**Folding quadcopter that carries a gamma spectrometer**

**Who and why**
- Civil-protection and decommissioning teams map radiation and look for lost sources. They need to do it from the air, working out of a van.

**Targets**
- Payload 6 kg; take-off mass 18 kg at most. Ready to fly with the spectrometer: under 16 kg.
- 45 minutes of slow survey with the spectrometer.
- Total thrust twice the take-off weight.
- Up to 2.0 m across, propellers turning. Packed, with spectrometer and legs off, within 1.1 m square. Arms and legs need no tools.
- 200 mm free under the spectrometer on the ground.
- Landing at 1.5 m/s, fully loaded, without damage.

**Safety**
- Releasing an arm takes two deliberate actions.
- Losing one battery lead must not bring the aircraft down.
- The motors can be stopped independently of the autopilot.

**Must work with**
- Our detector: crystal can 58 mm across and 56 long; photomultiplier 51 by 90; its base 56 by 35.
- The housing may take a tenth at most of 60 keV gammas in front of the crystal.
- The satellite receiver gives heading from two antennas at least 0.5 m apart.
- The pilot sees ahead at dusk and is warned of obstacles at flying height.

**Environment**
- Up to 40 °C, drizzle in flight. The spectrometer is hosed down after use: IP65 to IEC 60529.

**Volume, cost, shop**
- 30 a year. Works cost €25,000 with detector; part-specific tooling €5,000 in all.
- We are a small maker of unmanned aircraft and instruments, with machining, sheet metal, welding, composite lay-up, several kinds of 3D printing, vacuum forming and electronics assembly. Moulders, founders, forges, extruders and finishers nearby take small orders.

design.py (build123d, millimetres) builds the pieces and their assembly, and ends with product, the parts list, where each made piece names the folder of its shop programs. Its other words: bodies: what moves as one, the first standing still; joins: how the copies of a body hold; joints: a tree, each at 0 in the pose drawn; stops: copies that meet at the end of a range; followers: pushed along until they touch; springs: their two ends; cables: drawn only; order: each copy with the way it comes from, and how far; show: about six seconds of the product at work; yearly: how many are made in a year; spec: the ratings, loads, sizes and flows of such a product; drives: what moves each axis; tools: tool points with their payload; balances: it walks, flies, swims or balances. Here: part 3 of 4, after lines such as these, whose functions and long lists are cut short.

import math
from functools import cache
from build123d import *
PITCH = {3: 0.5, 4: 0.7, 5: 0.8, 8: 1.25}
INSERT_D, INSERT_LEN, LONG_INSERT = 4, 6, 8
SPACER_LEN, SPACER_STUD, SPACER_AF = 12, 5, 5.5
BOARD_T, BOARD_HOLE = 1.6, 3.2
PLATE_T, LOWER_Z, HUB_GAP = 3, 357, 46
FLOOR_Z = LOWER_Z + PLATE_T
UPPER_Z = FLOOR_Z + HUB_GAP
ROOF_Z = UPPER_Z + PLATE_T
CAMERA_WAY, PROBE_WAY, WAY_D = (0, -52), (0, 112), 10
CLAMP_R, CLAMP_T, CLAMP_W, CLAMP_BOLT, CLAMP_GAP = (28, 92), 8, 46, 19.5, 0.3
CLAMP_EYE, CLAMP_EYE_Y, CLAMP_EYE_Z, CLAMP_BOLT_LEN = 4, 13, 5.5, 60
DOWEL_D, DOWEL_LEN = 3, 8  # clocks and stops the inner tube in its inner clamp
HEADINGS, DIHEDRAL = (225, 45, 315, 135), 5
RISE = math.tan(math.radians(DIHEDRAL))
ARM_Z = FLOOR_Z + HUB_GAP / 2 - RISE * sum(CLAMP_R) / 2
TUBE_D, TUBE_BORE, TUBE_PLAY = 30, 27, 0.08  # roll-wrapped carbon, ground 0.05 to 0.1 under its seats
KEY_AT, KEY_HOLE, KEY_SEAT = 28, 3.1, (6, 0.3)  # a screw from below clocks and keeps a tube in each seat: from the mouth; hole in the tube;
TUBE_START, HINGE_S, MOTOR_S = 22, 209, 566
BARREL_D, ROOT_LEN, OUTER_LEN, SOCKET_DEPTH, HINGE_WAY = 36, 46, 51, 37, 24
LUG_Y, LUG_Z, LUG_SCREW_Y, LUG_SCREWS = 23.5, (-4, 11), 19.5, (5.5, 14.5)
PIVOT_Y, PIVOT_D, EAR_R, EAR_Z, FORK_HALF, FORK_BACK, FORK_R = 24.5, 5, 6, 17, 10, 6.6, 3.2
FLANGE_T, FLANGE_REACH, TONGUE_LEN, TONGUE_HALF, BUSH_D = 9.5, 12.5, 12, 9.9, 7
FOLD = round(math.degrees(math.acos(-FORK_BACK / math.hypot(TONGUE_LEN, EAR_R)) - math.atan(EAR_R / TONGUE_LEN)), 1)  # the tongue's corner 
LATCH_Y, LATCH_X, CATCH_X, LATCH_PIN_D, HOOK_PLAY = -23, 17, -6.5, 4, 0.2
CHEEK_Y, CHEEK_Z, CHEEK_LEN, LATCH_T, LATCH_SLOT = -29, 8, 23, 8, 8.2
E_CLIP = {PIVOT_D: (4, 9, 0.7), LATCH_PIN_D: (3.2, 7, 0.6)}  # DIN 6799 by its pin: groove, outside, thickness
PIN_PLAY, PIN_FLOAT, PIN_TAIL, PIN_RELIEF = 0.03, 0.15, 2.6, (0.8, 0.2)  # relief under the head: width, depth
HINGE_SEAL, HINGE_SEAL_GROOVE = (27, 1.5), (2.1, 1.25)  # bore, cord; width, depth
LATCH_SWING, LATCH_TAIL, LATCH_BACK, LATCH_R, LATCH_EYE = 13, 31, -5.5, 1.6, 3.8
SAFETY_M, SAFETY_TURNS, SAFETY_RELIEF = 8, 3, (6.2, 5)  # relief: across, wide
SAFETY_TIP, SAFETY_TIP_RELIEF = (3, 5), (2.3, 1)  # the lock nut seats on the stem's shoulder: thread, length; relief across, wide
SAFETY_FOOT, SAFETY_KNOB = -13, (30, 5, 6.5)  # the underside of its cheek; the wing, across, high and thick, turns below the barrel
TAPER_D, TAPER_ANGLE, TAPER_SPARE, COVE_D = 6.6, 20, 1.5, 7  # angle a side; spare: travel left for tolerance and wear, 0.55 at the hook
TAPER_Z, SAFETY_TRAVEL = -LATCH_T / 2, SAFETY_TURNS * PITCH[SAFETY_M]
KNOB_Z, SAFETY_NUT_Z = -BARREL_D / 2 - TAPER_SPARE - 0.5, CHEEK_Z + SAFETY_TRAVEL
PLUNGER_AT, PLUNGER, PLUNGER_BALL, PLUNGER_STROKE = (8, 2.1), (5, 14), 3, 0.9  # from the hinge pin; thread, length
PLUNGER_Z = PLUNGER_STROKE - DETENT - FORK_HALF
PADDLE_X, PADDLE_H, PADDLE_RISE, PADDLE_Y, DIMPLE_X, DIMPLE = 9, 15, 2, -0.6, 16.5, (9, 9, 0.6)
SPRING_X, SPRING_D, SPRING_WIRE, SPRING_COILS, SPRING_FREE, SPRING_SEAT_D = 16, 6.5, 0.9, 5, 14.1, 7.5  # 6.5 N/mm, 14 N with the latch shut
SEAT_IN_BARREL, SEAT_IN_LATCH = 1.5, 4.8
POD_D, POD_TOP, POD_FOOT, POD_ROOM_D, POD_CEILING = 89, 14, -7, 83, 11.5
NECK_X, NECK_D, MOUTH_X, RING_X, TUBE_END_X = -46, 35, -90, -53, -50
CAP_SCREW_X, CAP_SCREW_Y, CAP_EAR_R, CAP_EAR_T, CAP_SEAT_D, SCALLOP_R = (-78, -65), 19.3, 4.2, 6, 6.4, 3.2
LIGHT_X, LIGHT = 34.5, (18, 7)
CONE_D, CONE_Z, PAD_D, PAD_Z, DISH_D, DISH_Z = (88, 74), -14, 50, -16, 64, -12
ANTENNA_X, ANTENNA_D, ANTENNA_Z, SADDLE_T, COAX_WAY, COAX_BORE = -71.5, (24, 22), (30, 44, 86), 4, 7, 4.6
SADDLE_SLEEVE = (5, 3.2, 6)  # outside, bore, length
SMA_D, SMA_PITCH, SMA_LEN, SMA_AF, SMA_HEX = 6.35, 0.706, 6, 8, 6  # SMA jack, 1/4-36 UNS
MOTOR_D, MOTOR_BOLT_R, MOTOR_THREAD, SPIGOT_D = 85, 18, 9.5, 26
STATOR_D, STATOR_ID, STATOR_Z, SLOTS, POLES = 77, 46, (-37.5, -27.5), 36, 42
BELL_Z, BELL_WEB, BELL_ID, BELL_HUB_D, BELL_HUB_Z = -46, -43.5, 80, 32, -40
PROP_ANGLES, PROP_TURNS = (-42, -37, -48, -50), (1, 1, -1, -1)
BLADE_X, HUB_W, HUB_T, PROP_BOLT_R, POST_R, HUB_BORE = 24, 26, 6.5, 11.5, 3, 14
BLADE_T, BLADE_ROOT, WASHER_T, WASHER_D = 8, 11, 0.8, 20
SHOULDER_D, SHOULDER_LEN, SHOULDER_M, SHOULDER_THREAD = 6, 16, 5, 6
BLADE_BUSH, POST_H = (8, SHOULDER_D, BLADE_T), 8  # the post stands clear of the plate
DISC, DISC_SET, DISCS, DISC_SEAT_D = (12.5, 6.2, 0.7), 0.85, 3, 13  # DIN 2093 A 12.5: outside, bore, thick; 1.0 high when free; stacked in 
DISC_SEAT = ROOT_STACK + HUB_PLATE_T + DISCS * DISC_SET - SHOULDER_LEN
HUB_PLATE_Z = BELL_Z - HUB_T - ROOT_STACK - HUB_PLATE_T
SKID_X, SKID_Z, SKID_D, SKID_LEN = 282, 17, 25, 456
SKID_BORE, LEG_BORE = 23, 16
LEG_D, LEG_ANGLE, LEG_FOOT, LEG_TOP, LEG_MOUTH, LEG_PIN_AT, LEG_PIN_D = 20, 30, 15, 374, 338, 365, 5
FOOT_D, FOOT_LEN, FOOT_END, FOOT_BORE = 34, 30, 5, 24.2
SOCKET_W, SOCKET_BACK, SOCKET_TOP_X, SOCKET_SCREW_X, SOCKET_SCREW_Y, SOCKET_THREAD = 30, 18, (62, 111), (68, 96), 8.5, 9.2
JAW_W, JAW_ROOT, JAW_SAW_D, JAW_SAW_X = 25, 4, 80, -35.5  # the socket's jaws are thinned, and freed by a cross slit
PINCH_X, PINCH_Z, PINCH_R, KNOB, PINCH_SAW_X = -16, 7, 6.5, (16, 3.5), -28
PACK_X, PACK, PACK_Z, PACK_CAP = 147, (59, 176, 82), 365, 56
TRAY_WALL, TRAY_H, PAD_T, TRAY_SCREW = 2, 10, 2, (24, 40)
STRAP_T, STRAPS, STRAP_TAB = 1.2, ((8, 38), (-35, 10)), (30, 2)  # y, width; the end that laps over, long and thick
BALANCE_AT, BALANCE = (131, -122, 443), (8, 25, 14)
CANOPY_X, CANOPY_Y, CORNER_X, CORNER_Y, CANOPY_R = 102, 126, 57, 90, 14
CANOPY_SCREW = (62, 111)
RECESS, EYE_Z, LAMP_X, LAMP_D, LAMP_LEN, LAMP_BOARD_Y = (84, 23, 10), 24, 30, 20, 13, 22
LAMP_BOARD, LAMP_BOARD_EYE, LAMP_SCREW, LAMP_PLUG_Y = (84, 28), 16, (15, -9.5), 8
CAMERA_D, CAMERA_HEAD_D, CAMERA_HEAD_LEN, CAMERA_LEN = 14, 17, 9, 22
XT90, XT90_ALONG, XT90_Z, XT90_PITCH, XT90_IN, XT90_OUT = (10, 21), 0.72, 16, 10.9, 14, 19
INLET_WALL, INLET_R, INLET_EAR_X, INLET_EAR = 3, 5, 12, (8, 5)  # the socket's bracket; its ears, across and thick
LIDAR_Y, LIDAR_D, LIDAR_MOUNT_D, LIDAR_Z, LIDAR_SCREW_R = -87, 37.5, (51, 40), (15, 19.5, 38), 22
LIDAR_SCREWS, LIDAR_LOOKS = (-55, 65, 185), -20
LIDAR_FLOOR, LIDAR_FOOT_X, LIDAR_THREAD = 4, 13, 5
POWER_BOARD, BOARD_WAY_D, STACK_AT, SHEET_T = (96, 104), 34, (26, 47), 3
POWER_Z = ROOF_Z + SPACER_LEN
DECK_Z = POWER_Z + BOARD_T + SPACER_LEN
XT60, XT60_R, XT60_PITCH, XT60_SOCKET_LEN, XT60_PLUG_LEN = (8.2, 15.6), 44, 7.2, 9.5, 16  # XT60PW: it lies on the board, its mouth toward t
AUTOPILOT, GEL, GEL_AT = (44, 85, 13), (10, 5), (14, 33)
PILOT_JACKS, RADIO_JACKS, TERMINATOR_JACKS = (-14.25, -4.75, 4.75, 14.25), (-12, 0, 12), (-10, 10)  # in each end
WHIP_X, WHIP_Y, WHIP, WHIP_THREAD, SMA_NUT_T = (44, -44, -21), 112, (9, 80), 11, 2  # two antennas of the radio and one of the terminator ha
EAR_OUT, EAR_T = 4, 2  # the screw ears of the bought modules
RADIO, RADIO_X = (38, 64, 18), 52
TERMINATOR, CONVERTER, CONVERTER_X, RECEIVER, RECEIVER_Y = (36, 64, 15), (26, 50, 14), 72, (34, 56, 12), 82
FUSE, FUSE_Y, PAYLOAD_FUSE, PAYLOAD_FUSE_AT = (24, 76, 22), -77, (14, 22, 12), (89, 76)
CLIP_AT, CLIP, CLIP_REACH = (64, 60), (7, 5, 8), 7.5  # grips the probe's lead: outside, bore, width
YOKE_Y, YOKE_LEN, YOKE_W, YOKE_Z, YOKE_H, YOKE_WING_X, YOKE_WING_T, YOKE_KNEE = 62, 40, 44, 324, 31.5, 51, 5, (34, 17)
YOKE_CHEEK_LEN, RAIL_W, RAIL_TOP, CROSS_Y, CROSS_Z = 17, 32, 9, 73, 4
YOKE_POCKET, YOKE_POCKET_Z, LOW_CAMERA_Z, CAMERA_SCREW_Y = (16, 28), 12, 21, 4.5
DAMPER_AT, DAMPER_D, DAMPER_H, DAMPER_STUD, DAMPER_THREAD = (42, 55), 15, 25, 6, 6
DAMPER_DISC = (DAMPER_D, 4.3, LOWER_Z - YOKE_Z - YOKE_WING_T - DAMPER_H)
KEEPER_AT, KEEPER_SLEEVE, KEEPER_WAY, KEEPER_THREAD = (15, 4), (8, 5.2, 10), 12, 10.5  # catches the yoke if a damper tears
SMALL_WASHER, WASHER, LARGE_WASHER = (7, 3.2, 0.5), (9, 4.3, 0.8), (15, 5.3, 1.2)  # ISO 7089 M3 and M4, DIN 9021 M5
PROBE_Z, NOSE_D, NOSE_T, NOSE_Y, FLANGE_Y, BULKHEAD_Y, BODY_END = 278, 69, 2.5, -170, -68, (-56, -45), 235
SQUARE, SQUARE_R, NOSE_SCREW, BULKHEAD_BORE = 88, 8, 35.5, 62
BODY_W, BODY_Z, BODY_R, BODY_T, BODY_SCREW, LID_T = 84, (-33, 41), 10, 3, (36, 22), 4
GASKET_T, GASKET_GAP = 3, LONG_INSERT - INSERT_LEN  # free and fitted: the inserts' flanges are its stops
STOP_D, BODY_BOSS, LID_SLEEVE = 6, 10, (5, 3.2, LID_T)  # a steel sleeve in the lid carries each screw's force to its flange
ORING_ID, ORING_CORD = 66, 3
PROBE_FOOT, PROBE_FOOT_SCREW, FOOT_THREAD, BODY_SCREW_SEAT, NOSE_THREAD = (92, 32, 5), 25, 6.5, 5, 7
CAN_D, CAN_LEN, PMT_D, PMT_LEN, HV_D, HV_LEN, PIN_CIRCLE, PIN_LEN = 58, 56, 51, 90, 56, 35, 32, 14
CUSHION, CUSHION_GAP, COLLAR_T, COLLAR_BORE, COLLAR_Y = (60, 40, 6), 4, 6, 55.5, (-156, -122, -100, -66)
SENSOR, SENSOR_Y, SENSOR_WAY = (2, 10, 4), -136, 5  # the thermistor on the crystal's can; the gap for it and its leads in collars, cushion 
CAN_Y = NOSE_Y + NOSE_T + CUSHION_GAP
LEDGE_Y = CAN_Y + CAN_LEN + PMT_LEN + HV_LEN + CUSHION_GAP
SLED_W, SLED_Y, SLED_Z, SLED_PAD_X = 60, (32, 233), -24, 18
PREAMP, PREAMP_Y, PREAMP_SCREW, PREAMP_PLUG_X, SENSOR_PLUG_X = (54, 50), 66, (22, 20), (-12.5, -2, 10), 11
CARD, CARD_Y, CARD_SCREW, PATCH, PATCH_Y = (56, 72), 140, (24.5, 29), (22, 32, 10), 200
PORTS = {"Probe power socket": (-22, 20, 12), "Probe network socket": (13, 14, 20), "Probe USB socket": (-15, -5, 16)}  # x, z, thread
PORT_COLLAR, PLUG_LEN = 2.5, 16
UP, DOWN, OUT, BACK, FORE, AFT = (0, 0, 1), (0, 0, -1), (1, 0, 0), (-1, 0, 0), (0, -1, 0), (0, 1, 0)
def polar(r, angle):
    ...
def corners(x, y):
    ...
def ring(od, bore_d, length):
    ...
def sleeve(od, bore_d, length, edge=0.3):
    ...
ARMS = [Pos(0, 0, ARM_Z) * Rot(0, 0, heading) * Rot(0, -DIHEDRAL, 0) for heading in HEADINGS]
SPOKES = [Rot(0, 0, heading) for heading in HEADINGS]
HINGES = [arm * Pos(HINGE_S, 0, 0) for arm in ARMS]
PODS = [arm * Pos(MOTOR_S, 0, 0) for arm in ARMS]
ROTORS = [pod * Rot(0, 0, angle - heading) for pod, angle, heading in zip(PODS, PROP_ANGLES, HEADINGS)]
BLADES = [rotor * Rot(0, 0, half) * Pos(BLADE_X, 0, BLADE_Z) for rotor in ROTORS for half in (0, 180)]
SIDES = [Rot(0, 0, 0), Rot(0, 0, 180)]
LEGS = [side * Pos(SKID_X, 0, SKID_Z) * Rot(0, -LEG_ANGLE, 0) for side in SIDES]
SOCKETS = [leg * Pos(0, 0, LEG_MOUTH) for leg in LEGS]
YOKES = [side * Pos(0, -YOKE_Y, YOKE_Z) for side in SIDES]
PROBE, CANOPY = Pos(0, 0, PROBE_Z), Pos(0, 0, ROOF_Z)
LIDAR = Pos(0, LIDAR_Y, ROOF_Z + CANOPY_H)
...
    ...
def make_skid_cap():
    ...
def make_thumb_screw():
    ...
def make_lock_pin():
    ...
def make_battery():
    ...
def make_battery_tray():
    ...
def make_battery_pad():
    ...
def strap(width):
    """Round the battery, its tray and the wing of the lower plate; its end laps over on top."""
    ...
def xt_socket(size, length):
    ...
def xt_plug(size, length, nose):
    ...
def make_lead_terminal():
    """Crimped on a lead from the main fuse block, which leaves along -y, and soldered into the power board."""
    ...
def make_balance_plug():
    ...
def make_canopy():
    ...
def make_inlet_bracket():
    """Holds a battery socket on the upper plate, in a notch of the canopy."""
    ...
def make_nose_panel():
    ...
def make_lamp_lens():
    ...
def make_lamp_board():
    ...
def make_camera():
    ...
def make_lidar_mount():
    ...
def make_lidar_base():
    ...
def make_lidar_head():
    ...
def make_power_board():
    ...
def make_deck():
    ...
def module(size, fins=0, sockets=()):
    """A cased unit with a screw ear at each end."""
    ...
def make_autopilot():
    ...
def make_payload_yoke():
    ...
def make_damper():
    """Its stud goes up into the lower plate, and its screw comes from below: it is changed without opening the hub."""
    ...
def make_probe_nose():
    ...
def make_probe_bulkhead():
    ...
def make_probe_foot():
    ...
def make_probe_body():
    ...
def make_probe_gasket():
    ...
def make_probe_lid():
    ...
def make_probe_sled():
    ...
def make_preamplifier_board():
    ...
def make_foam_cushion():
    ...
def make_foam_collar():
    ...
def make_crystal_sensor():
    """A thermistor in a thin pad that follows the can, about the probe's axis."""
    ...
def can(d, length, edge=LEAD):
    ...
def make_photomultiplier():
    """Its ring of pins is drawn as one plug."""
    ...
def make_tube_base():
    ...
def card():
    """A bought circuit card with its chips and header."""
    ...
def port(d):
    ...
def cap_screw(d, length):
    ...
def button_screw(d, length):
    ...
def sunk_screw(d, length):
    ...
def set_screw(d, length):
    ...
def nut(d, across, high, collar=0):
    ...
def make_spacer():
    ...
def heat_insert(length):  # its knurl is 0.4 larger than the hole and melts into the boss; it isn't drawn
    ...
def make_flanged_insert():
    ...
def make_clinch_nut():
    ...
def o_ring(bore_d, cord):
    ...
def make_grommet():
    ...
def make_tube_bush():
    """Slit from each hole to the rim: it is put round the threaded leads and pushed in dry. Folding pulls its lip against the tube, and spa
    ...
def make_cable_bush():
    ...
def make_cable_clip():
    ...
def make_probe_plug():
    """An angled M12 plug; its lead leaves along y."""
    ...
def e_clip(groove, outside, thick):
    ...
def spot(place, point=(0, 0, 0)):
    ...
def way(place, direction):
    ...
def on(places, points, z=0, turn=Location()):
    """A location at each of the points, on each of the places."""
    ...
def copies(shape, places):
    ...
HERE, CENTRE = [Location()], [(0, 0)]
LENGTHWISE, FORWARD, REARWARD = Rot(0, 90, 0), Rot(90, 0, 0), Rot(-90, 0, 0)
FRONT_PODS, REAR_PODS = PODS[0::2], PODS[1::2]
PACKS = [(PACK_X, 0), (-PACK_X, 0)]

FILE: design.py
LAMP_BOARD_AT = CANOPY * Pos(0, LAMP_BOARD_Y + BOARD_T - CANOPY_Y, EYE_Z) * FORWARD
LID_Y = BODY_END + GASKET_GAP + LID_T
LAMP_SCREWS = [(s * LAMP_SCREW[0], LAMP_SCREW[1]) for s in (1, -1)]
LATCH_PIVOT, CATCH = [(LATCH_X, LATCH_Y)], [(CATCH_X, LATCH_Y)]
DISC_STACK = [Pos(0, 0, -DISC_SET * (n + n % 2)) * (Location() if n % 2 else FLIP) for n in range(DISCS)]  # down from the floor of their seat
LIDAR_HOLES = [polar(LIDAR_SCREW_R, angle) for angle in LIDAR_SCREWS]
BOARD_TOP, DECK_TOP = POWER_Z + BOARD_T, DECK_Z + SHEET_T
ARM_PLUGS = on(SPOKES, [(XT60_R, 0)], BOARD_TOP + XT60[0] / 2, Rot(0, -90, 0))


def across_probe(points, y, turn):
    return [PROBE * Pos(x, y, z) * turn for x, z in points]


if __name__ == "__main__":
    hinge_root, hinge_outer, latch = make_hinge_root(), make_hinge_outer(), make_latch()
    insert, spacer, camera, circuit_card, lock_nut = heat_insert(INSERT_LEN), make_spacer(), make_camera(), card(), nut(3, 5.5, 2.4, 1.6)
    assembly = Compound(children=[
        Pos(0, 0, LOWER_Z) * make_lower_plate(),  # Lower plate-1
        Pos(0, 0, UPPER_Z) * make_upper_plate(),  # Upper plate-1
        *copies(make_tall_clamp(), [s * Pos(r, 0, ARM_Z + RISE * r) * t for s in SPOKES for r, t in ((CLAMP_R[1], Location()), (CLAMP_R[0], FLIP))]),  # Tall clamp
        *copies(make_short_clamp(), [s * Pos(r, 0, ARM_Z + RISE * r) * t for s in SPOKES for r, t in ((CLAMP_R[0], Location()), (CLAMP_R[1], FLIP))]),  # Short clamp
        *copies(can(DOWEL_D, DOWEL_LEN, 0.3), on(SPOKES, [(CLAMP_R[0], 0)], FLOOR_Z)),  # Tube dowel
        *copies(cap_screw(3, CLAMP_BOLT_LEN), on(HERE, CLAMP_BOLTS, LOWER_Z, FLIP)),  # Clamp bolt
        *copies(lock_nut, on(HERE, CLAMP_BOLTS, ROOF_Z)),  # Clamp nut
        *copies(make_grommet(), on(HERE, [CAMERA_WAY], LOWER_Z) + on(HERE, [CAMERA_WAY, PROBE_WAY], UPPER_Z)),  # Grommet
        *copies(make_inner_tube(), on(ARMS, [(TUBE_START, 0)], 0, LENGTHWISE)),  # Inner tube
        *copies(make_tube_bush(), on(ARMS, [(TUBE_START, 0)], 0, LENGTHWISE)),  # Tube bush
        *copies(make_outer_tube(), on(ARMS, [(OUTER_TUBE_START, 0)], 0, LENGTHWISE)),  # Outer tube
        *copies(hinge_root, HINGES[:2]),  # Red hinge root
        *copies(hinge_root, HINGES[2:]),  # Black hinge root
        *copies(hinge_outer, HINGES[:2]),  # Red hinge outer
        *copies(hinge_outer, HINGES[2:]),  # Black hinge outer
        *copies(latch, on(HINGES[:2], LATCH_PIVOT)),  # Red latch
        *copies(latch, on(HINGES[2:], LATCH_PIVOT)),  # Black latch
        *copies(cap_screw(3, 14), on(HINGES, [(x, LUG_SCREW_Y) for x in LUG_SCREW_X[0] + LUG_SCREW_X[1]], LUG_Z[1])),  # Hinge screw
        *copies(button_screw(3, 5), on(HINGES, [(x, 0) for x in HINGE_KEYS], KEY_SEAT[1] - BARREL_D / 2, FLIP) + on(PODS, [(POD_KEY_X, 0)], KEY_SEAT[1] - NECK_D / 2, FLIP)),  # Key screw
        *copies(make_hinge_pin(), on(HINGES, [(0, PIVOT_Y)], EAR_Z)),  # Hinge pin
        *copies(make_hinge_bush(), on(HINGES, [(0, PIVOT_Y)], -TONGUE_HALF)),  # Hinge bush
        *copies(e_clip(*E_CLIP[PIVOT_D]), on(HINGES, [(0, PIVOT_Y)], -EAR_Z - PIN_FLOAT - E_CLIP[PIVOT_D][2], Rot(0, 0, -90))),  # Hinge clip
        *copies(o_ring(*HINGE_SEAL), on(HINGES, [(HINGE_SEAL_GROOVE[1] - HINGE_SEAL[1] / 2, 0)], 0, LENGTHWISE)),  # Hinge seal
        *copies(make_latch_pin(), on(HINGES, LATCH_PIVOT, CHEEK_Z)),  # Latch pin
        *copies(e_clip(*E_CLIP[LATCH_PIN_D]), on(HINGES, LATCH_PIVOT, -CHEEK_Z - PIN_FLOAT - E_CLIP[LATCH_PIN_D][2], Rot(0, 0, 90))),  # Latch clip
        *copies(make_latch_spring(), on(HINGES, [(LATCH_X + SPRING_X, SEAT_IN_BARREL - BARREL_D / 2)], 0, FORWARD)),  # Latch spring
        *copies(make_safety_screw(), on(HINGES, CATCH)),  # Safety screw
        *copies(lock_nut, on(HINGES, CATCH, SAFETY_NUT_Z)),  # Safety nut
        *copies(make_fold_plunger(), on(HINGES, [PLUNGER_XY], PLUNGER_Z)),  # Fold plunger
        *copies(make_plunger_ball(), on(HINGES, [PLUNGER_XY], PLUNGER_Z + PLUNGER_BALL / 2 - PLUNGER_STROKE)),  # Plunger ball
        *copies(make_motor_housing(), PODS),  # Motor housing
        *copies(make_cable_bush(), PODS),  # Cable bush
        *copies(make_front_cap(), FRONT_PODS),  # Front cap
        *copies(make_rear_cap(), REAR_PODS),  # Rear cap
        *copies(cap_screw(3, 12), on(FRONT_PODS, CAP_SCREWS, CAP_EAR_T)),  # Cap screw
        *copies(make_antenna_saddle(), REAR_PODS),  # Antenna saddle
        *copies(ring(*SADDLE_SLEEVE), on(REAR_PODS, CAP_SCREWS, CAP_EAR_T)),  # Saddle sleeve
        *copies(button_screw(3, 18), on(REAR_PODS, CAP_SCREWS, CAP_EAR_T + SADDLE_SLEEVE[2])),  # Saddle screw
        *copies(sma_jack(SMA_LEN), on(REAR_PODS, [(ANTENNA_X, 0)], ANTENNA_Z[0])),  # Antenna jack
        *copies(make_antenna(), on(REAR_PODS, [(ANTENNA_X, 0)])),  # Antenna
        *copies(make_navigation_light(), on(FRONT_PODS, [(LIGHT_X, 0)], POD_CEILING)),  # White light
        *copies(make_navigation_light(), on(REAR_PODS, [(LIGHT_X, 0)], POD_CEILING)),  # Red light
        *copies(make_speed_controller(), PODS),  # Speed controller
        *copies(cap_screw(3, 8), on(PODS, ESC_SCREWS, 0, FLIP)),  # Controller screw
        *copies(make_motor_mount(), PODS),  # Motor mount
        *copies(button_screw(3, 25), on(PODS, POD_SCREWS, POD_TOP)),  # Housing screw
        *copies(cap_screw(4, 12), on(PODS, MOTOR_SCREWS, DISH_Z)),  # Motor screw
        *copies(make_lead_guard(), PODS),  # Lead guard
        *copies(make_motor_base(), PODS),  # Motor base
        *copies(make_stator(), PODS),  # Stator
        *copies(make_motor_bell(), ROTORS),  # Motor bell
        *copies(make_rotor_ring(), ROTORS),  # Rotor ring

        *copies(make_propeller_hub(), on(ROTORS, CENTRE, BELL_Z)),  # Propeller hub
        *copies(make_propeller_plate(), on(ROTORS, CENTRE, HUB_PLATE_Z)),  # Propeller plate
        *copies(cap_screw(3, 20), on(ROTORS, PROP_SCREWS, BELL_Z - HUB_T - POST_H, FLIP)),  # Propeller screw
        *copies(make_shoulder_screw(), on(ROTORS, BLADE_PIVOTS, BELL_Z - HUB_T - SHOULDER_LEN, FLIP)),  # Blade screw
        *copies(make_friction_washer(), [blade * Pos(0, 0, z) for blade in BLADES for z in (BLADE_T / 2, -BLADE_T / 2 - WASHER_T)]),  # Friction washer
        *copies(make_disc_spring(), [seat * disc for seat in on(ROTORS, BLADE_PIVOTS, HUB_PLATE_Z + DISC_SEAT) for disc in DISC_STACK]),  # Disc spring
        *copies(sleeve(*BLADE_BUSH), on(BLADES, CENTRE, -BLADE_T / 2)),  # Blade bush
        *copies(make_blade_ccw(), BLADES[:4]),  # Anticlockwise blade
        *copies(make_blade_cw(), BLADES[4:]),  # Clockwise blade
        *copies(make_leg_socket(), SOCKETS),  # Leg socket
        *copies(make_leg_web(), on(HERE, WEBS, FLOOR_Z + HUB_GAP / 2)),  # Leg web
        *copies(sunk_screw(4, 60), on(HERE, SOCKET_SCREWS, ROOF_Z)),  # Socket screw
        *copies(make_thumb_screw(), on(SOCKETS, [(PINCH_X, -JAW_W / 2)], PINCH_Z, FORWARD)),  # Thumb screw
        *copies(make_lock_pin(), on(LEGS, [(0, -SOCKET_W / 2)], LEG_PIN_AT, FORWARD)),  # Lock pin
        *copies(make_leg(), on(LEGS, CENTRE, LEG_FOOT)),  # Leg
        *copies(make_tee(), LEGS),  # Tee
        *copies(make_skid(), on(LEGS, [(0, SKID_LEN / 2)], 0, FORWARD)),  # Skid
        *copies(make_skid_cap(), [leg * end * Pos(0, SKID_LEN / 2 + FOOT_END, 0) * FORWARD for leg in LEGS for end in SIDES]),  # Skid cap
        *copies(make_battery_tray(), on(HERE, PACKS, FLOOR_Z)),  # Battery tray
        *copies(sunk_screw(3, 6), on(HERE, TRAY_SCREWS, PACK_Z - PAD_T)),  # Tray screw
        *copies(make_battery_pad(), on(HERE, PACKS, PACK_Z - PAD_T)),  # Battery pad
        *copies(make_battery(), on(HERE, PACKS, PACK_Z)),  # Battery
        *copies(strap(STRAPS[0][1]), [Pos(x, STRAPS[0][0], 0) for x, _ in PACKS]),  # Wide strap
        *copies(strap(STRAPS[1][1]), [Pos(x, STRAPS[1][0], 0) for x, _ in PACKS]),  # Narrow strap
        *copies(make_balance_plug(), [Pos(s * BALANCE_AT[0], *BALANCE_AT[1:]) * Rot(0, 0, -s * 50) * Rot(35, 0, 0) for s in (1, -1)]),  # Balance plug
        *copies(make_inlet_bracket(), [CANOPY * inlet for inlet in INLETS]),  # Inlet bracket
        *copies(button_screw(3, 8), on(HERE, INLET_SCREWS, ROOF_Z + INLET_EAR[1])),  # Inlet screw
        *copies(xt_socket(XT90, XT90_IN), [CANOPY * inlet for inlet in INLETS]),  # Battery socket
        *copies(xt_plug(XT90, XT90_OUT, XT90_IN / 2), [CANOPY * inlet for inlet in INLETS]),  # Battery plug
        CANOPY * make_canopy(),  # Canopy-1
        *copies(insert, on([CANOPY], corners(*CANOPY_SCREW), 0, FLIP) + on([LIDAR], LIDAR_HOLES)),  # Canopy insert
        *copies(cap_screw(3, 8), on(HERE, corners(*CANOPY_SCREW) + PANEL_SCREWS, UPPER_Z, FLIP)),  # Canopy screw
        CANOPY * make_nose_panel(),  # Nose panel-1
        *copies(insert, on([CANOPY], PANEL_SCREWS, 0, FLIP) + on([LAMP_BOARD_AT], LAMP_SCREWS, BOARD_T, FLIP)),  # Panel insert
        *copies(make_lamp_lens(), on([CANOPY], [(s * LAMP_X, LAMP_BOARD_Y - CANOPY_Y) for s in (1, -1)], EYE_Z, FORWARD)),  # Lamp lens
        LAMP_BOARD_AT * make_lamp_board(),  # Lamp board-1
        *copies(button_screw(3, 6), on([LAMP_BOARD_AT], LAMP_SCREWS, 0, FLIP)),  # Lamp screw
        CANOPY * Pos(0, RECESS[2] - CANOPY_Y, EYE_Z) * FORWARD * camera,  # Camera-1
        YOKES[0] * Pos(0, -YOKE_LEN / 2, LOW_CAMERA_Z) * FORWARD * camera,  # Camera-2
        YOKES[0] * Pos(CAMERA_D / 2 + 12, CAMERA_SCREW_Y - YOKE_LEN / 2, LOW_CAMERA_Z) * LENGTHWISE * set_screw(3, 12),  # Camera screw-1
        LIDAR * make_lidar_mount(),  # Lidar mount-1
        *copies(button_screw(3, 8), on([LIDAR], LIDAR_HOLES, 3)),  # Lidar screw
        LIDAR * make_lidar_base(),  # Lidar base-1
        *copies(sunk_screw(3, 8), on([LIDAR], LIDAR_FEET, 0, FLIP)),  # Lidar foot screw
        LIDAR * Rot(0, 0, LIDAR_LOOKS) * make_lidar_head(),  # Lidar head-1
        *copies(spacer, on(HERE, STACK, ROOF_Z) + on(HERE, STACK, POWER_Z + BOARD_T)),  # Stack spacer
        Pos(0, 0, POWER_Z) * make_power_board(),  # Power board-1
        *copies(xt_socket(XT60, XT60_SOCKET_LEN), ARM_PLUGS),  # Arm socket
        *copies(xt_plug(XT60, XT60_PLUG_LEN, XT60_SOCKET_LEN / 2), ARM_PLUGS),  # Arm plug
        *copies(make_lead_terminal(), on(HERE, TERMINALS, BOARD_TOP)),  # Lead terminal
        Pos(0, 0, DECK_Z) * make_deck(),  # Deck-1
        *copies(button_screw(3, 8), on(HERE, STACK, DECK_Z + SHEET_T)),  # Deck screw
        *copies(can(*GEL), on(HERE, corners(*GEL_AT), DECK_Z + SHEET_T)),  # Gel pad
        Pos(0, 0, DECK_Z + SHEET_T + GEL[1]) * make_autopilot(),  # Autopilot-1
        Pos(RADIO_X, 0, DECK_Z + SHEET_T) * module(RADIO, 8, RADIO_JACKS),  # Radio-1
        Pos(-RADIO_X, 0, DECK_Z + SHEET_T) * module(TERMINATOR, 0, TERMINATOR_JACKS),  # Flight terminator-1
        *copies(sma_jack(WHIP_THREAD), on(HERE, WHIPS, ROOF_Z, FLIP)),  # Tail jack
        *copies(nut(SMA_D, SMA_AF, SMA_NUT_T), on(HERE, WHIPS, UPPER_Z, FLIP)),  # Tail nut
        *copies(make_whip(), on(HERE, WHIPS[:2], UPPER_Z - SMA_NUT_T, FLIP)),  # Radio antenna
        *copies(make_whip(), on(HERE, WHIPS[2:], UPPER_Z - SMA_NUT_T, FLIP)),  # Terminator antenna
        Pos(*CONVERTERS[0], ROOF_Z) * module(CONVERTER, 5),  # Payload converter-1
        Pos(*CONVERTERS[1], ROOF_Z) * module(CONVERTER, 5),  # Avionics converter-1
        Pos(0, RECEIVER_Y, ROOF_Z) * Rot(0, 0, 90) * module(RECEIVER),  # Satellite receiver-1
        Pos(0, FUSE_Y, ROOF_Z) * Rot(0, 0, 90) * module(FUSE),  # Main fuse-1
        Pos(*PAYLOAD_FUSE_AT, ROOF_Z) * module(PAYLOAD_FUSE),  # Payload fuse-1
        Pos(*CLIP_AT, ROOF_Z) * make_cable_clip(),  # Cable clip-1
        *copies(button_screw(3, 5), on(HERE, CLIP_SCREW, ROOF_Z + EAR_T)),  # Clip screw
        *copies(button_screw(3, 5), on(HERE, PLATE_MODULE_SCREWS, ROOF_Z + EAR_T) + on(HERE, DECK_MODULE_SCREWS, DECK_Z + SHEET_T + EAR_T) + on([PROBE], PATCH_SCREWS, SLED_Z + SHEET_T + EAR_T)),  # Module screw
        *copies(make_payload_yoke(), YOKES),  # Payload yoke
        *copies(make_clinch_nut(), on(HERE, DAMPERS, FLOOR_Z)),  # Damper nut
        *copies(make_damper(), on(HERE, DAMPERS, LOWER_Z, FLIP)),  # Damper
        *copies(ring(*DAMPER_DISC), on(HERE, DAMPERS, YOKE_Z + YOKE_WING_T)),  # Damper disc
        *copies(sunk_screw(4, 12), on(HERE, DAMPERS, YOKE_Z, FLIP)),  # Damper screw
        *copies(ring(*KEEPER_SLEEVE), on(YOKES, [KEEPER_AT], YOKE_H)),  # Keeper sleeve
        *copies(ring(*LARGE_WASHER), on(YOKES, [KEEPER_AT], YOKE_H + KEEPER_SLEEVE[2])),  # Keeper washer
        *copies(cap_screw(5, 20), on(YOKES, [KEEPER_AT], YOKE_H + KEEPER_SLEEVE[2] + LARGE_WASHER[2])),  # Keeper screw
        *copies(ring(*WASHER), on(YOKES, [(YOKE_W / 2, YOKE_Y - CROSS_Y)], CROSS_Z, LENGTHWISE)),  # Probe washer
        *copies(cap_screw(4, 45), on(YOKES, [(YOKE_W / 2 + WASHER[2], YOKE_Y - CROSS_Y)], CROSS_Z, LENGTHWISE)),  # Probe bolt
        PROBE * make_probe_nose(),  # Probe nose-1
        PROBE * make_probe_bulkhead(),  # Probe bulkhead-1
        PROBE * make_probe_body(),  # Probe body-1
        PROBE * make_probe_lid(),  # Probe lid-1
        PROBE * Pos(0, BULKHEAD_MID, -SQUARE / 2 - PROBE_FOOT[2]) * make_probe_foot(),  # Probe foot-1
        *copies(button_screw(3, 10), on([PROBE], [(s * PROBE_FOOT_SCREW, BULKHEAD_MID) for s in (1, -1)], -SQUARE / 2 - PROBE_FOOT[2], FLIP)),  # Foot screw
        *copies(make_probe_gasket(), [PROBE * Pos(0, y + (GASKET_GAP + GASKET_T) / 2, 0) * FORWARD for y in (BULKHEAD_Y[1], BODY_END)]),  # Probe gasket
        PROBE * Pos(0, BULKHEAD_Y[0] - 0.4 * ORING_CORD, 0) * FORWARD * o_ring(ORING_ID, ORING_CORD),  # Nose seal-1
        *copies(make_flanged_insert(), across_probe(corners(*BODY_SCREW), BULKHEAD_Y[1], FORWARD) + across_probe(corners(*BODY_SCREW), LID_Y - LID_T, REARWARD)),  # Probe insert
        *copies(cap_screw(3, 12), across_probe(corners(*BODY_SCREW), BULKHEAD_Y[0] + BODY_SCREW_SEAT, FORWARD)),  # Bulkhead screw
        *copies(cap_screw(3, 12), across_probe(corners(NOSE_SCREW, NOSE_SCREW), FLANGE_Y + 6, FORWARD)),  # Nose screw
        *copies(ring(*LID_SLEEVE), across_probe(corners(*BODY_SCREW), LID_Y, FORWARD)),  # Lid sleeve
        *copies(ring(*SMALL_WASHER), across_probe(corners(*BODY_SCREW), LID_Y, REARWARD)),  # Lid washer
        *copies(button_screw(3, 10), across_probe(corners(*BODY_SCREW), LID_Y + SMALL_WASHER[2], REARWARD)),  # Lid screw
        *copies(make_foam_cushion(), [PROBE * Pos(0, y, 0) * FORWARD for y in (NOSE_Y + NOSE_T + CUSHION[2], LEDGE_Y)]),  # Foam cushion
        *copies(make_foam_collar(), [PROBE * Pos(0, y, 0) * REARWARD for y in COLLAR_Y]),  # Foam collar
        PROBE * Pos(0, CAN_Y, 0) * REARWARD * can(CAN_D, CAN_LEN),  # Crystal-1
        PROBE * Pos(0, SENSOR_Y, 0) * make_crystal_sensor(),  # Crystal sensor-1
        PROBE * Pos(0, CAN_Y + CAN_LEN, 0) * REARWARD * make_photomultiplier(),  # Photomultiplier-1
        PROBE * Pos(0, CAN_Y + CAN_LEN, 0) * REARWARD * ring(CAN_D, PMT_D, PMT_LEN),  # Magnetic shield-1
        PROBE * Pos(0, CAN_Y + CAN_LEN + PMT_LEN, 0) * REARWARD * make_tube_base(),  # Tube base-1
        PROBE * Pos(0, 0, SLED_Z) * make_probe_sled(),  # Probe sled-1
        *copies(can(*GEL), across_probe([(s * SLED_PAD_X, SLED_Z + SHEET_T / 2) for s in (1, -1)], LID_Y - LID_T, FORWARD)),  # Sled pad
        *copies(spacer, on([PROBE], SLED_POSTS, SLED_Z + SHEET_T) + on([PROBE], SLED_POSTS[4:], CARD_Z + BOARD_T)),  # Card spacer
        PROBE * Pos(0, PREAMP_Y, CARD_Z) * make_preamplifier_board(),  # Preamplifier board-1
        PROBE * Pos(0, CARD_Y, CARD_Z) * circuit_card,  # Digitiser-1
        PROBE * Pos(0, CARD_Y, CARD_Z + BOARD_T + SPACER_LEN) * circuit_card,  # Computer-1
        *copies(button_screw(3, 6), on([PROBE], SLED_POSTS[:4], CARD_Z + BOARD_T) + on([PROBE], SLED_POSTS[4:], CARD_Z + 2 * BOARD_T + SPACER_LEN)),  # Card screw
        PROBE * Pos(0, PATCH_Y, SLED_Z + SHEET_T) * Rot(0, 0, 90) * module(PATCH),  # Backup receiver-1
        *copies(port(12), across_probe([PORTS["Probe power socket"][:2]], LID_Y, REARWARD)),  # Probe power socket
        *copies(port(20), across_probe([PORTS["Probe network socket"][:2]], LID_Y, REARWARD)),  # Probe network socket
        *copies(port(16), across_probe([PORTS["Probe USB socket"][:2]], LID_Y, REARWARD)),  # Probe USB socket
        *copies(make_probe_plug(), across_probe([PORTS["Probe power socket"][:2]], LID_Y + PORT_COLLAR, REARWARD * Rot(0, 0, 180))),  # Probe plug
        *copies(nut(12, 15, 3), across_probe([PORTS["Probe power socket"][:2]], LID_Y - LID_T, FORWARD)),  # Power socket nut
        *copies(nut(20, 24, 3), across_probe([PORTS["Probe network socket"][:2]], LID_Y - LID_T, FORWARD)),  # Network socket nut
        *copies(nut(16, 19, 3), across_probe([PORTS["Probe USB socket"][:2]], LID_Y - LID_T, FORWARD)),  # USB socket nut
    ])


# ================================================================ the product
BLACK, RED = (f"{dye} anodised aluminium" for dye in ("#26282b", "#d8341c"))
PALE, NYLON, GREY, LAMINATE = "aluminium", "#222326 plastic", "#666971 plastic", "#2e3034 plastic"
AL, AL_HARD, PA12, PIN_STEEL = "aluminium 6061-T6", "aluminium 7075-T6", "PA12", "stainless steel 420"
STATIONS, HANDS = ("front right", "rear left", "front left", "rear right"), ("left", "right")


def made(folder, material, finish, **more):
    return {"folder": folder, "material": material, "finish": finish, **more}


def unit(name, grams, finish=NYLON, **more):
    return {"bought": name, "grams": grams, "finish": finish, **more}


def thread(male, d, z0, z1, pitch=None, at=(0, 0)):
    return {"male": male, "d": d, "pitch": pitch or PITCH[d], "from": [*at, z0], "to": [*at, z1]}


def carbon_tube(d, bore_d, length, finish="ground, cut and cross-drilled"):
    return unit(f"roll-wrapped carbon tube {d} x {bore_d} x {length}, {finish}", round(CARBON_DENSITY * math.pi / 4 * (d * d - bore_d * bore_d) * length / 1000), LAMINATE, material="carbon fibre")


def names(piece, *numbers):
    return [f"{piece}-{n}" for n in numbers]


def share(piece, k, count=1):
    """The copies of a piece that the k-th arm, blade or side has."""
    return names(piece, *range(k * count + 1, (k + 1) * count + 1))


def one(piece, k):
    return f"{piece}-{k + 1}"


def coloured(piece, k):
    return f"{'Red' if k < 2 else 'Black'} {piece}-{k % 2 + 1}"


def blade(j):
    return f"{'Anticlockwise' if j < 4 else 'Clockwise'} blade-{j % 4 + 1}"


def light(k):
    return one("Red light" if k % 2 else "White light", k // 2)


def cap(k):
    return one("Rear cap" if k % 2 else "Front cap", k // 2)


def key_screws(k):
    """Of an arm's hinge root, outer hinge half and motor housing."""
    return [*share("Key screw", k, 2), one("Key screw", 2 * len(STATIONS) + k)]


def cap_parts(k):
    """What goes on an arm's cap, step by step."""
    rear = (("Antenna saddle", 1), ("Saddle sleeve", 4), ("Saddle screw", 4), ("Antenna jack", 1), ("Antenna", 1))
    return [share(piece, k // 2, count) for piece, count in (rear if k % 2 else [("Cap screw", 4)])]


def put(pieces, direction=None, travel=30, place=Location()):
    step = {"put": [pieces] if isinstance(pieces, str) else pieces}
    return {**step, "from": way(place, direction), "travel": travel} if direction else step


def group(name, *steps):
    return {"group": name, "steps": list(steps)}


CARBON_DENSITY = 1.55
MOTOR = "outrunner propeller motor 7710, 36N42P, 100 rpm/V, 48 V 1800 W, complete and balanced"
WHIP_NUT = [thread(False, SMA_D, 0, SMA_LEN + 1, SMA_PITCH)]
PLUNGER_UNIT = "ball spring plunger M5 x 14 with hex socket, 15 to 22 N"
LIDAR_UNIT = "planar lidar 360 deg, 5 V 1 W, with its scan motor"
SPACER = unit("hex spacer M3x12 male-female", 1, PALE, material="aluminium 6061-T6", threads=[thread(True, 3, 0, -SPACER_STUD), thread(False, 3, SPACER_LEN, SPACER_LEN - 7.5)])
GEL_PAD = unit("self-adhesive gel damping pad 10 x 5", 0.5, "#4a78b0 rubber", material="silicone")
# Every screw that goes into metal gets medium thread locker, but for the thumb and safety screws, which are greased; the clamp nuts have nylon rings.
# The safety nuts have both a nylon ring and thread locker.
STANDARD = {
    "Clamp nut": "ISO10511 M3", "Hinge screw": "ISO4762 M3x14", "Hinge clip": "DIN6799 4", "Latch clip": "DIN6799 3.2", "Safety nut": "ISO10511 M3", "Hinge seal": "ORING 27x1.5",
    "Cap screw": "ISO4762 M3x12", "Saddle screw": "ISO7380 M3x18", "Controller screw": "ISO4762 M3x8", "Housing screw": "ISO7380 M3x25", "Motor screw": "ISO4762 M4x12",
    "Key screw": "ISO7380 M3x5", "Tube dowel": "ISO2338 3x8", "Propeller screw": "ISO4762 M3x20", "Socket screw": "ISO10642 M4x60",
    "Tray screw": "ISO10642 M3x6", "Canopy insert": "INSERT M3x6", "Canopy screw": "ISO4762 M3x8", "Panel insert": "INSERT M3x6", "Lamp screw": "ISO7380 M3x6", "Camera screw": "ISO4026 M3x12",
    "Lidar screw": "ISO7380 M3x8", "Deck screw": "ISO7380 M3x8", "Module screw": "ISO7380 M3x5", "Damper screw": "ISO10642 M4x12", "Damper nut": "CLINCH M4", "Probe bolt": "ISO4762 M4x45", "Foot screw": "ISO7380 M3x10",
    "Inlet screw": "ISO7380 M3x8", "Lidar foot screw": "ISO10642 M3x8", "Keeper screw": "ISO4762 M5x20", "Probe washer": "ISO7089 M4", "Clip screw": "ISO7380 M3x5",
    "Nose seal": "ORING 66x3", "Lid washer": "ISO7089 M3", "Bulkhead screw": "ISO4762 M3x12", "Nose screw": "ISO4762 M3x12", "Lid screw": "ISO7380 M3x10", "Card screw": "ISO7380 M3x6"}
PIECES = {
    "Lower plate": made("lower_plate", AL, PALE), "Upper plate": made("upper_plate", AL, PALE), "Tall clamp": made("tall_clamp", AL, PALE), "Short clamp": made("short_clamp", AL, PALE),
    **{f"{colour} {piece}": made(piece.replace(" ", "_"), AL_HARD, finish, **more) for colour, finish in (("Red", RED), ("Black", BLACK))
       for piece, more in (("hinge root", {"threads": [thread(False, SAFETY_M, SAFETY_FOOT, -LATCH_SLOT / 2, at=CATCH[0])]}), ("hinge outer", {}), ("latch", {}))},
    "Hinge pin": made("hinge_pin", PIN_STEEL, "stainless steel"), "Latch pin": made("latch_pin", PIN_STEEL, "stainless steel"), "Hinge bush": made("hinge_bush", "phosphor bronze", "bronze"),
    "Latch spring": made("latch_spring", "stainless steel 304", "stainless steel"),
    "Safety screw": made("safety_screw", PIN_STEEL, "blackened steel", threads=[thread(True, SAFETY_M, TAPER_Z - TAPER_SPARE, KNOB_Z + SAFETY_RELIEF[1]),
                         thread(True, SAFETY_TIP[0], SAFETY_NUT_Z + SAFETY_TIP[1], SAFETY_NUT_Z + SAFETY_TIP_RELIEF[1])]),
    "Motor housing": made("motor_housing", AL, BLACK), "Front cap": made("front_cap", AL, BLACK), "Rear cap": made("rear_cap", AL, BLACK), "Motor mount": made("motor_mount", AL, BLACK),
    "Antenna saddle": made("antenna_saddle", PA12, NYLON), "Lead guard": made("lead_guard", PA12, NYLON),
    "Propeller hub": made("propeller_hub", AL_HARD, BLACK), "Propeller plate": made("propeller_plate", AL_HARD, BLACK), "Friction washer": made("friction_washer", "PTFE", NYLON),
    "Leg socket": made("leg_socket", AL, BLACK), "Leg web": made("leg_web", AL, BLACK), "Tee": made("tee", PA12, NYLON), "Battery tray": made("battery_tray", PA12, NYLON), "Battery pad": made("battery_pad", "foam", "black foam"),
    "Canopy": made("canopy", PA12, GREY), "Nose panel": made("nose_panel", PA12, GREY), "Inlet bracket": made("inlet_bracket", PA12, GREY), "Lidar mount": made("lidar_mount", PA12, NYLON), "Deck": made("deck", AL, PALE),
    "Power board": made("power_board", "FR4", "green"), "Lamp board": made("lamp_board", "FR4", "green"), "Preamplifier board": made("preamplifier_board", "FR4", "green"),
    "Payload yoke": made("payload_yoke", AL, PALE), "Probe nose": made("probe_nose", PA12, NYLON), "Probe body": made("probe_body", PA12, NYLON), "Probe lid": made("probe_lid", PA12, NYLON),
    "Probe bulkhead": made("probe_bulkhead", AL, BLACK), "Probe foot": made("probe_foot", AL, PALE), "Probe sled": made("probe_sled", AL, PALE),
    # the foam is closed-cell EPDM
    "Probe gasket": made("probe_gasket", "foam", "black foam"), "Foam cushion": made("foam_cushion", "foam", "black foam"), "Foam collar": made("foam_collar", "foam", "black foam"),
    **{piece: {"bought": name, **({"finish": "stainless steel"} if name.startswith("ISO") else {})} for piece, name in STANDARD.items()},
    "Inner tube": carbon_tube(TUBE_D, TUBE_BORE, INNER_TUBE_LEN), "Outer tube": carbon_tube(TUBE_D, TUBE_BORE, OUTER_TUBE_LEN),
    "Leg": carbon_tube(LEG_D, LEG_BORE, LEG_TOP - LEG_FOOT), "Skid": carbon_tube(SKID_D, SKID_BORE, SKID_LEN, "cut"),
    "Motor base": unit(MOTOR, 70, PALE, threads=[thread(False, 4, PAD_Z, PAD_Z - MOTOR_THREAD, at=at) for at in MOTOR_SCREWS]), "Stator": unit(MOTOR, 165, "copper"),
    "Motor bell": unit(MOTOR, 65, PALE, threads=[thread(False, 3, BELL_Z, BELL_HUB_Z, at=at) for at in PROP_SCREWS]), "Rotor ring": unit(MOTOR, 70, "blackened steel"),
    "Clamp bolt": unit(f"fully threaded socket cap screw M3x{CLAMP_BOLT_LEN}", 3, "stainless steel", material="stainless steel 304", threads=[thread(True, 3, 0, -CLAMP_BOLT_LEN)]),
    "Keeper washer": unit("large washer DIN 9021 M5", 1.5, "stainless steel", material="stainless steel 304"),
    "Disc spring": unit("disc spring DIN 2093 A 12.5 x 6.2 x 0.7, 1.0 free, 460 N at 0.85", 0.5, "stainless steel", material="stainless spring steel 301"),
    "Blade bush": unit("plain bronze bush 6 x 8 x 8", 1.5, "bronze", material="phosphor bronze"),
    "Fold plunger": unit(PLUNGER_UNIT, 1.2, "stainless steel", material="stainless steel 303", threads=[thread(True, PLUNGER[0], 0, PLUNGER[1])]), "Plunger ball": unit(PLUNGER_UNIT, 0.1, "stainless steel", material=PIN_STEEL),
    "Probe insert": unit("flanged brass heat-set insert M3 x 8, flange 6 x 2", 0.6, "brass", material="brass C360", threads=[thread(False, 3, 0, -LONG_INSERT)]),
    "Lid sleeve": unit("spacer sleeve 3.2 x 5 x 4", 0.4, "stainless steel", material="stainless steel 304"),
    "Speed controller": unit("potted sensorless speed controller 12S 60 A with a 12 V 0.3 A lamp output, on a thermal pad", 65),
    "White light": unit("navigation LED module 12 V 1 W, white", 2, "#e8ecf0 plastic"), "Red light": unit("navigation LED module 12 V 1 W, red", 2, "#e89088 plastic"),
    "Radio antenna": unit("dipole antenna 2.4 GHz, SMA", 8, threads=WHIP_NUT), "Terminator antenna": unit("whip antenna 868 MHz, SMA", 8, threads=WHIP_NUT),
    "Tail jack": unit("long SMA bulkhead jack on its coaxial lead", 4, "brass", material="brass C360", threads=[thread(True, SMA_D, 0, WHIP_THREAD, SMA_PITCH)]),
    "Tail nut": unit("SMA panel nut 1/4-36", 0.4, "brass", material="brass C360", threads=[thread(False, SMA_D, 0, SMA_NUT_T, SMA_PITCH)]),
    "Antenna": unit("helical GNSS antenna, SMA", 25, threads=[thread(False, SMA_D, ANTENNA_Z[0], ANTENNA_Z[0] + SMA_LEN + 1, SMA_PITCH)]),
    "Antenna jack": unit("SMA bulkhead jack on a coaxial lead whose straight MMCX plug is 3.6 across", 3, "brass", material="brass C360", threads=[thread(True, SMA_D, 0, SMA_LEN, SMA_PITCH)]),
    "Saddle sleeve": unit("spacer sleeve 3.2 x 5 x 6", 0.5, "stainless steel", material="stainless steel 304"), "Keeper sleeve": unit("spacer sleeve 5.2 x 8 x 10", 1, PALE, material=AL),
    "Anticlockwise blade": unit("folding propeller blade 28.2 x 9.2 CCW, carbon, of a matched and balanced pair", 45, LAMINATE, material="carbon fibre"),
    "Clockwise blade": unit("folding propeller blade 28.2 x 9.2 CW, carbon, of a matched and balanced pair", 45, LAMINATE, material="carbon fibre"),
    "Blade screw": unit("low-head shoulder screw 6 x 16, M5", 6, "blackened steel", material="alloy steel 42CrMo4", threads=[thread(True, SHOULDER_M, -SHOULDER_LEN, -SHOULDER_LEN - SHOULDER_THREAD)]),
    "Thumb screw": unit("knurled thumb screw DIN 653 M4x25", 8, "blackened steel", material="stainless steel 304", threads=[thread(True, 4, 0, -25)]),
    "Lock pin": unit("ball-lock pin 5 x 30", 8, "blackened steel", material="stainless steel 304"),  # two balls at its tip keep it in until its button is pressed; they aren't drawn
    "Grommet": unit("rubber grommet 5 x 10 x 3", 0.5, "black rubber", material="rubber EPDM"), "Cable bush": unit("slit oval rubber cable bush 20 x 13 x 9", 0.5, "black rubber", material="rubber EPDM"),
    "Tube bush": unit("slit four-hole rubber cable grommet 27 x 3", 2.5, "black rubber", material="rubber EPDM"), "Cable clip": unit("nylon P-clip cable clamp 5 mm", 0.5, material="PA6"),
    "Probe plug": unit("angled M12 8-pin plug IP67", 10, threads=[thread(False, 12, 0, 8, 1)]),
    "Skid cap": unit("rubber tube ferrule 25 mm", 14, "#2b2c2f rubber", material="rubber EPDM"),
    # What a pack of this size holds, at 560 Wh a litre. It has no cut-out of its own, which would stop the motors in the air: its main fuse guards it
    "Battery": unit("high-density lithium-polymer battery pack 12S 44.4 V 11 Ah 10 C", 1900, "#17181a plastic"),
    "Main fuse": unit("covered fuse block with two MIDI fuses 70 A 58 V on a common stud, a Hall current sensor beside each, and a minus bar 200 A", 83), "Payload fuse": unit("covered two-way fuse holder with fuses 1 A and 0.5 A", 6),
    "Lead terminal": unit("sleeved right-angle solder-in crimp terminal for 6 AWG", 7, "tin", material="copper"),
    "Wide strap": unit("hook-and-loop battery strap 38 mm", 12, "#131416 fabric", material="fabric", flexible=True),
    "Narrow strap": unit("hook-and-loop battery strap 10 mm", 4, "#131416 fabric", material="fabric", flexible=True),
    "Balance plug": unit("Micro-Fit 16-pin balance plug", 3, "white plastic"),
    "Battery socket": unit("XT90 socket 90 A", 8, "#e0b030 plastic"), "Battery plug": unit("XT90-S anti-spark plug 90 A", 9, "#e0b030 plastic"),
    "Arm socket": unit("XT60PW lying board socket 60 A", 4, "#e0b030 plastic"), "Arm plug": unit("XT60 plug 60 A", 4, "#e0b030 plastic"),
    "Lamp lens": unit("LED collimator lens 20 mm, UV-stabilised polycarbonate", 3, "#f4f0e6 plastic", material="PC"), "Camera": unit("bullet camera 14 mm, 5 V 1 W", 12),
    "Lidar base": unit(LIDAR_UNIT, 28, threads=[thread(False, 3, LIDAR_FLOOR, LIDAR_FLOOR + LIDAR_THREAD, at=at) for at in LIDAR_FEET]), "Lidar head": unit(LIDAR_UNIT, 17),
    "Stack spacer": SPACER, "Card spacer": SPACER, "Gel pad": GEL_PAD, "Sled pad": GEL_PAD,
    "Autopilot": unit("autopilot module with inertial sensors and two redundant supply inputs, 5 V 3 W", 60), "Radio": unit("video and data radio with Ethernet and two antenna sockets, 12 V 8 W", 75, BLACK),

    "Flight terminator": unit("flight termination unit with its own receiver and cell, 4 channels", 50, "#c85020 plastic"),
    "Payload converter": unit("twin DC-DC converter, two separate short-circuit-proof channels, each 15-60 V to 12 V 2.5 A", 40, BLACK), "Avionics converter": unit("twin DC-DC converter, two separate channels, each 9-60 V to 5 V 3 A", 40, BLACK),
    "Satellite receiver": unit("dual-antenna RTK GNSS receiver, 5 V 1 W", 40),
    "Damper": unit("waisted rubber mount 15 x 25, M4 male-female", 9, "black rubber", material="rubber EPDM", threads=[thread(True, 4, 0, -DAMPER_STUD), thread(False, 4, DAMPER_H, DAMPER_H - DAMPER_THREAD)]),
    "Damper disc": unit("spacer washer 4.3 x 15 x 3", 1.3, PALE, material=AL),
    "Crystal": unit("NaI(Tl) scintillator 51 x 51 mm in a sealed can", 470, PALE), "Photomultiplier": unit("photomultiplier tube 51 mm", 110, "clear", material="glass"),
    "Crystal sensor": unit("surface thermistor NTC 10k on a twin lead with a latching plug", 0.2),
    "Magnetic shield": unit("lined mu-metal shield for a 51 mm photomultiplier", 110, "stainless steel"), "Tube base": unit("14-pin photomultiplier base with high-voltage supply, 12 V 0.5 W", 100),
    "Digitiser": unit("digitiser card 12 bit 62.5 MHz with differential input and 2048-channel analyser, 5 V 2 W", 50, "green"), "Computer": unit("single-board computer with 32 GB and two Ethernet ports, 5 V 2 W", 45, "green"),
    "Backup receiver": unit("GNSS receiver with patch antenna, 5 V 0.2 W", 18),
    "Probe power socket": unit("M12 8-pin panel socket IP67", 14, threads=[thread(True, 12, 0, -12, 1), thread(True, 12, PORT_COLLAR, 10, 1)]),
    "Probe network socket": unit("RJ45 panel socket IP67", 22, threads=[thread(True, 20, 0, -12, 1)]), "Probe USB socket": unit("USB panel socket IP67", 14, threads=[thread(True, 16, 0, -12, 1)]),
    **{piece: unit(f"plastic panel nut M{d}x1", grams, material="PA6", threads=[thread(False, d, 0, 3, 1)])
       for piece, d, grams in (("Power socket nut", 12, 0.3), ("Network socket nut", 20, 0.6), ("USB socket nut", 16, 0.4))}}

BODIES, JOINS, JOINTS, STOPS, SPRINGS, DRIVES, FOLLOWERS = {"frame": []}, [], [], [], [], [], []
ALIGNED = {f"{station} rotor": (heading - angle + 90) % 180 - 90 for station, heading, angle in zip(STATIONS, HEADINGS, PROP_ANGLES)}  # each propeller along its arm
SAFETY_OFF = SAFETY_TURNS * 360  # its taper is clear of the latch, and its nut on the cheek
for k, (station, hinge, pod) in enumerate(zip(STATIONS, HINGES, PODS)):
    arm, rotor, lever, fold, safety, detent = (f"{station} {name}" for name in ("arm", "rotor", "latch", "fold", "safety", "detent"))
    root, outer, hook, axis = coloured("hinge root", k), coloured("hinge outer", k), coloured("latch", k), way(pod, UP)
    BODIES[arm] = [outer, light(k), cap(k), *sum(cap_parts(k), []), *share("Hinge screw", k, 4)[2:], *share("Controller screw", k, 2), *share("Housing screw", k, 4), *share("Motor screw", k, 4),
                   *key_screws(k)[1:], *(one(piece, k) for piece in ("Outer tube", "Hinge bush", "Hinge seal", "Fold plunger", "Latch pin", "Latch clip", "Latch spring", "Motor housing", "Cable bush", "Speed controller", "Motor mount", "Lead guard", "Motor base", "Stator"))]
    BODIES[lever], BODIES[safety], BODIES[detent] = [hook], [one("Safety screw", k), one("Safety nut", k)], [one("Plunger ball", k)]
    BODIES[rotor] = [*share("Propeller screw", k, 4), *share("Blade screw", k, 2), *share("Friction washer", k, 4), *share("Disc spring", k, 2 * DISCS),
                     *(one(piece, k) for piece in ("Motor bell", "Rotor ring", "Propeller hub", "Propeller plate"))]
    JOINS += [[one("Inner tube", k), root, "clamp"], [one("Outer tube", k), outer, "clamp"], [one("Outer tube", k), one("Motor housing", k), "clamp"], [one("Outer tube", k), cap(k), "clamp"],
              *([one("Inner tube", k), half, "clamp"] for half in share("Tall clamp", k, 2) + share("Short clamp", k, 2)),
              [one("Hinge bush", k), outer, "glue"], [one("Hinge seal", k), outer, "glue"], [one("Hinge clip", k), one("Hinge pin", k), "snap"],
              [one("Latch clip", k), one("Latch pin", k), "snap"], [one("Tube bush", k), one("Inner tube", k), "press"],
              [one("Cable bush", k), one("Motor housing", k), "glue"], [light(k), one("Motor housing", k), "glue"], [one("Lead guard", k), one("Motor base", k), "glue"], [one("Tube dowel", k), one("Short clamp", 2 * k), "press"],
              [one("Arm socket", k), "Power board-1", "solder"], [one("Arm plug", k), one("Arm socket", k), "press"]]  # a plug holds by its sprung contacts
    JOINTS += [{"name": fold, "type": "hinge", "on": "frame", "moves": arm, "at": spot(hinge, (0, PIVOT_Y, 0)), "axis": axis, "range": [0, FOLD],
                "after": {safety: SAFETY_OFF, lever: LATCH_SWING - 1, **ALIGNED}, "holds_by": [hook, one("Safety screw", k)]},
               {"name": lever, "type": "hinge", "on": arm, "moves": lever, "at": spot(hinge, (LATCH_X, LATCH_Y, 0)), "axis": axis, "range": [0, LATCH_SWING], "after": {safety: SAFETY_OFF}},
               {"name": safety, "type": "screw", "on": "frame", "moves": safety, "at": spot(hinge, (CATCH_X, LATCH_Y, SAFETY_FOOT)), "axis": way(hinge, DOWN), "pitch": PITCH[SAFETY_M], "range": [0, SAFETY_OFF]},
               {"name": detent, "type": "slide", "on": arm, "moves": detent, "at": spot(hinge, (*PLUNGER_XY, PLUNGER_Z)), "axis": axis, "range": [0, PLUNGER_STROKE]},
               {"name": rotor, "type": "hinge", "on": arm, "moves": rotor, "at": spot(pod, (0, 0, STATOR_Z[0])), "axis": axis}]
    STOPS += [{"joint": fold, "at": angle, "between": [outer, root]} for angle in (0, FOLD)] + [{"joint": lever, "at": angle, "between": [hook, outer]} for angle in (0, LATCH_SWING)]
    STOPS += [{"joint": safety, "at": 0, "between": [one("Safety screw", k), hook]}, {"joint": safety, "at": SAFETY_OFF, "between": [one("Safety nut", k), root]},
              *({"joint": detent, "at": lift, "between": [one("Plunger ball", k), one("Fold plunger", k)]} for lift in (0, PLUNGER_STROKE))]
    FOLLOWERS += [{"joint": detent, "between": [one("Plunger ball", k), root], "toward": -1}]
    SPRINGS += [{"copy": one("Latch spring", k), "from": [arm, spot(hinge, (LATCH_X + SPRING_X, SEAT_IN_BARREL - BARREL_D / 2, 0))],
                 "to": [lever, spot(hinge, (LATCH_X + SPRING_X, LATCH_Y + PADDLE_Y - SEAT_IN_LATCH, 0))]}]
    DRIVES += [{"joint": rotor, "by": [one("Stator", k), one("Rotor ring", k)], "rated": 1.8, "peak": 3.5, "speed": 21000, "brake": False}]
    if k % 2:
        JOINS += [[one("Antenna jack", k // 2), one("Antenna saddle", k // 2), "glue"], [one("Antenna saddle", k // 2), cap(k), "glue"]]
    for j in (2 * k, 2 * k + 1):
        name = f"{station} blade {j % 2 + 1}"
        BODIES[name] = [blade(j), one("Blade bush", j)]
        JOINS += [[one("Blade bush", j), blade(j), "glue"]]
        JOINTS += [{"name": name, "type": "hinge", "on": rotor, "moves": name, "at": spot(BLADES[j]), "axis": axis, "range": [-90, 90], "holds_by": [one("Friction washer", 2 * j), blade(j)]}]
        STOPS += [{"joint": name, "at": angle, "between": [blade(j), one("Propeller hub", k)]} for angle in (-90, 90)]
for k, (hand, leg) in enumerate(zip(HANDS, LEGS)):
    gear, pin, screw = f"{hand} leg", f"{hand} leg pin", f"{hand} leg clamp"
    BODIES[gear], BODIES[pin], BODIES[screw] = [one("Leg", k), one("Tee", k), one("Skid", k), *share("Skid cap", k, 2)], [one("Lock pin", k)], [one("Thumb screw", k)]
    JOINS += [[one("Leg", k), one("Tee", k), "glue"], [one("Skid", k), one("Tee", k), "glue"], *([foot, one("Skid", k), "press"] for foot in share("Skid cap", k, 2)),
              [one("Battery pad", k), one("Battery tray", k), "glue"], *([one(band, k), one("Battery", k), "tie"] for band in ("Wide strap", "Narrow strap")),  # closed by hook and loop
              [one("Battery socket", k), one("Inlet bracket", k), "glue"], [one("Battery plug", k), one("Battery socket", k), "press"], [one("Lamp lens", k), "Nose panel-1", "glue"],
              [one("Lead terminal", k), "Power board-1", "solder"]]
    JOINTS += [{"name": screw, "type": "screw", "on": "frame", "moves": screw, "at": spot(SOCKETS[k], (PINCH_X, 0, PINCH_Z)), "axis": way(leg, FORE), "pitch": PITCH[4], "range": [0, 38 * 360], "comes_out": True},
               {"name": pin, "type": "slide", "on": "frame", "moves": pin, "at": spot(leg, (0, 0, LEG_PIN_AT)), "axis": way(leg, FORE), "range": [0, SOCKET_W + 6], "comes_out": True},
               {"name": gear, "type": "slide", "on": "frame", "moves": gear, "at": spot(SOCKETS[k]), "axis": way(leg, DOWN), "range": [0, LEG_TOP - LEG_MOUTH + 1], "comes_out": True, "lifted": True,
                "after": {screw: 360, pin: SOCKET_W + 6}, "holds_by": [one("Lock pin", k), one("Leg", k)]}]
BODIES["lidar head"] = ["Lidar head-1"]
JOINTS += [{"name": "lidar scan", "type": "hinge", "on": "frame", "moves": "lidar head", "at": spot(LIDAR, (0, 0, LIDAR_Z[1])), "axis": list(UP)}]
DRIVES += [{"joint": "lidar scan", "by": ["Lidar base-1", "Lidar head-1"], "rated": 0.002, "peak": 0.005, "speed": 3600, "brake": False}]
# The inserts are knurled and melted in, the tube base is plugged on the tube's pins, and the tube is coupled to the crystal with optical silicone
JOINS += [*([insert, "Canopy-1", "press"] for insert in share("Canopy insert", 0, 7)), *([insert, "Nose panel-1", "press"] for insert in share("Panel insert", 0, 4)),
          *([insert, "Probe body-1", "press"] for insert in share("Probe insert", 0, 8)), *([pad, other, "glue"] for pad in share("Gel pad", 0, 4) for other in ("Deck-1", "Autopilot-1")),
          *([collar, "Probe nose-1", "glue"] for collar in share("Foam collar", 0, len(COLLAR_Y))), ["Foam cushion-1", "Probe nose-1", "glue"], ["Foam cushion-2", "Probe body-1", "glue"],
          ["Photomultiplier-1", "Crystal-1", "glue"], ["Tube base-1", "Photomultiplier-1", "press"], ["Camera-1", "Nose panel-1", "glue"], *([pad, "Probe lid-1", "glue"] for pad in share("Sled pad", 0, 2)),
          ["Crystal sensor-1", "Crystal-1", "glue"], *(["Crystal-1", collar, "press"] for collar in share("Foam collar", 0, 2)),
          *([tube, "Probe lid-1", "glue"] for tube in share("Lid sleeve", 0, 4)), *([clinch, "Lower plate-1", "press"] for clinch in share("Damper nut", 0, 4))]
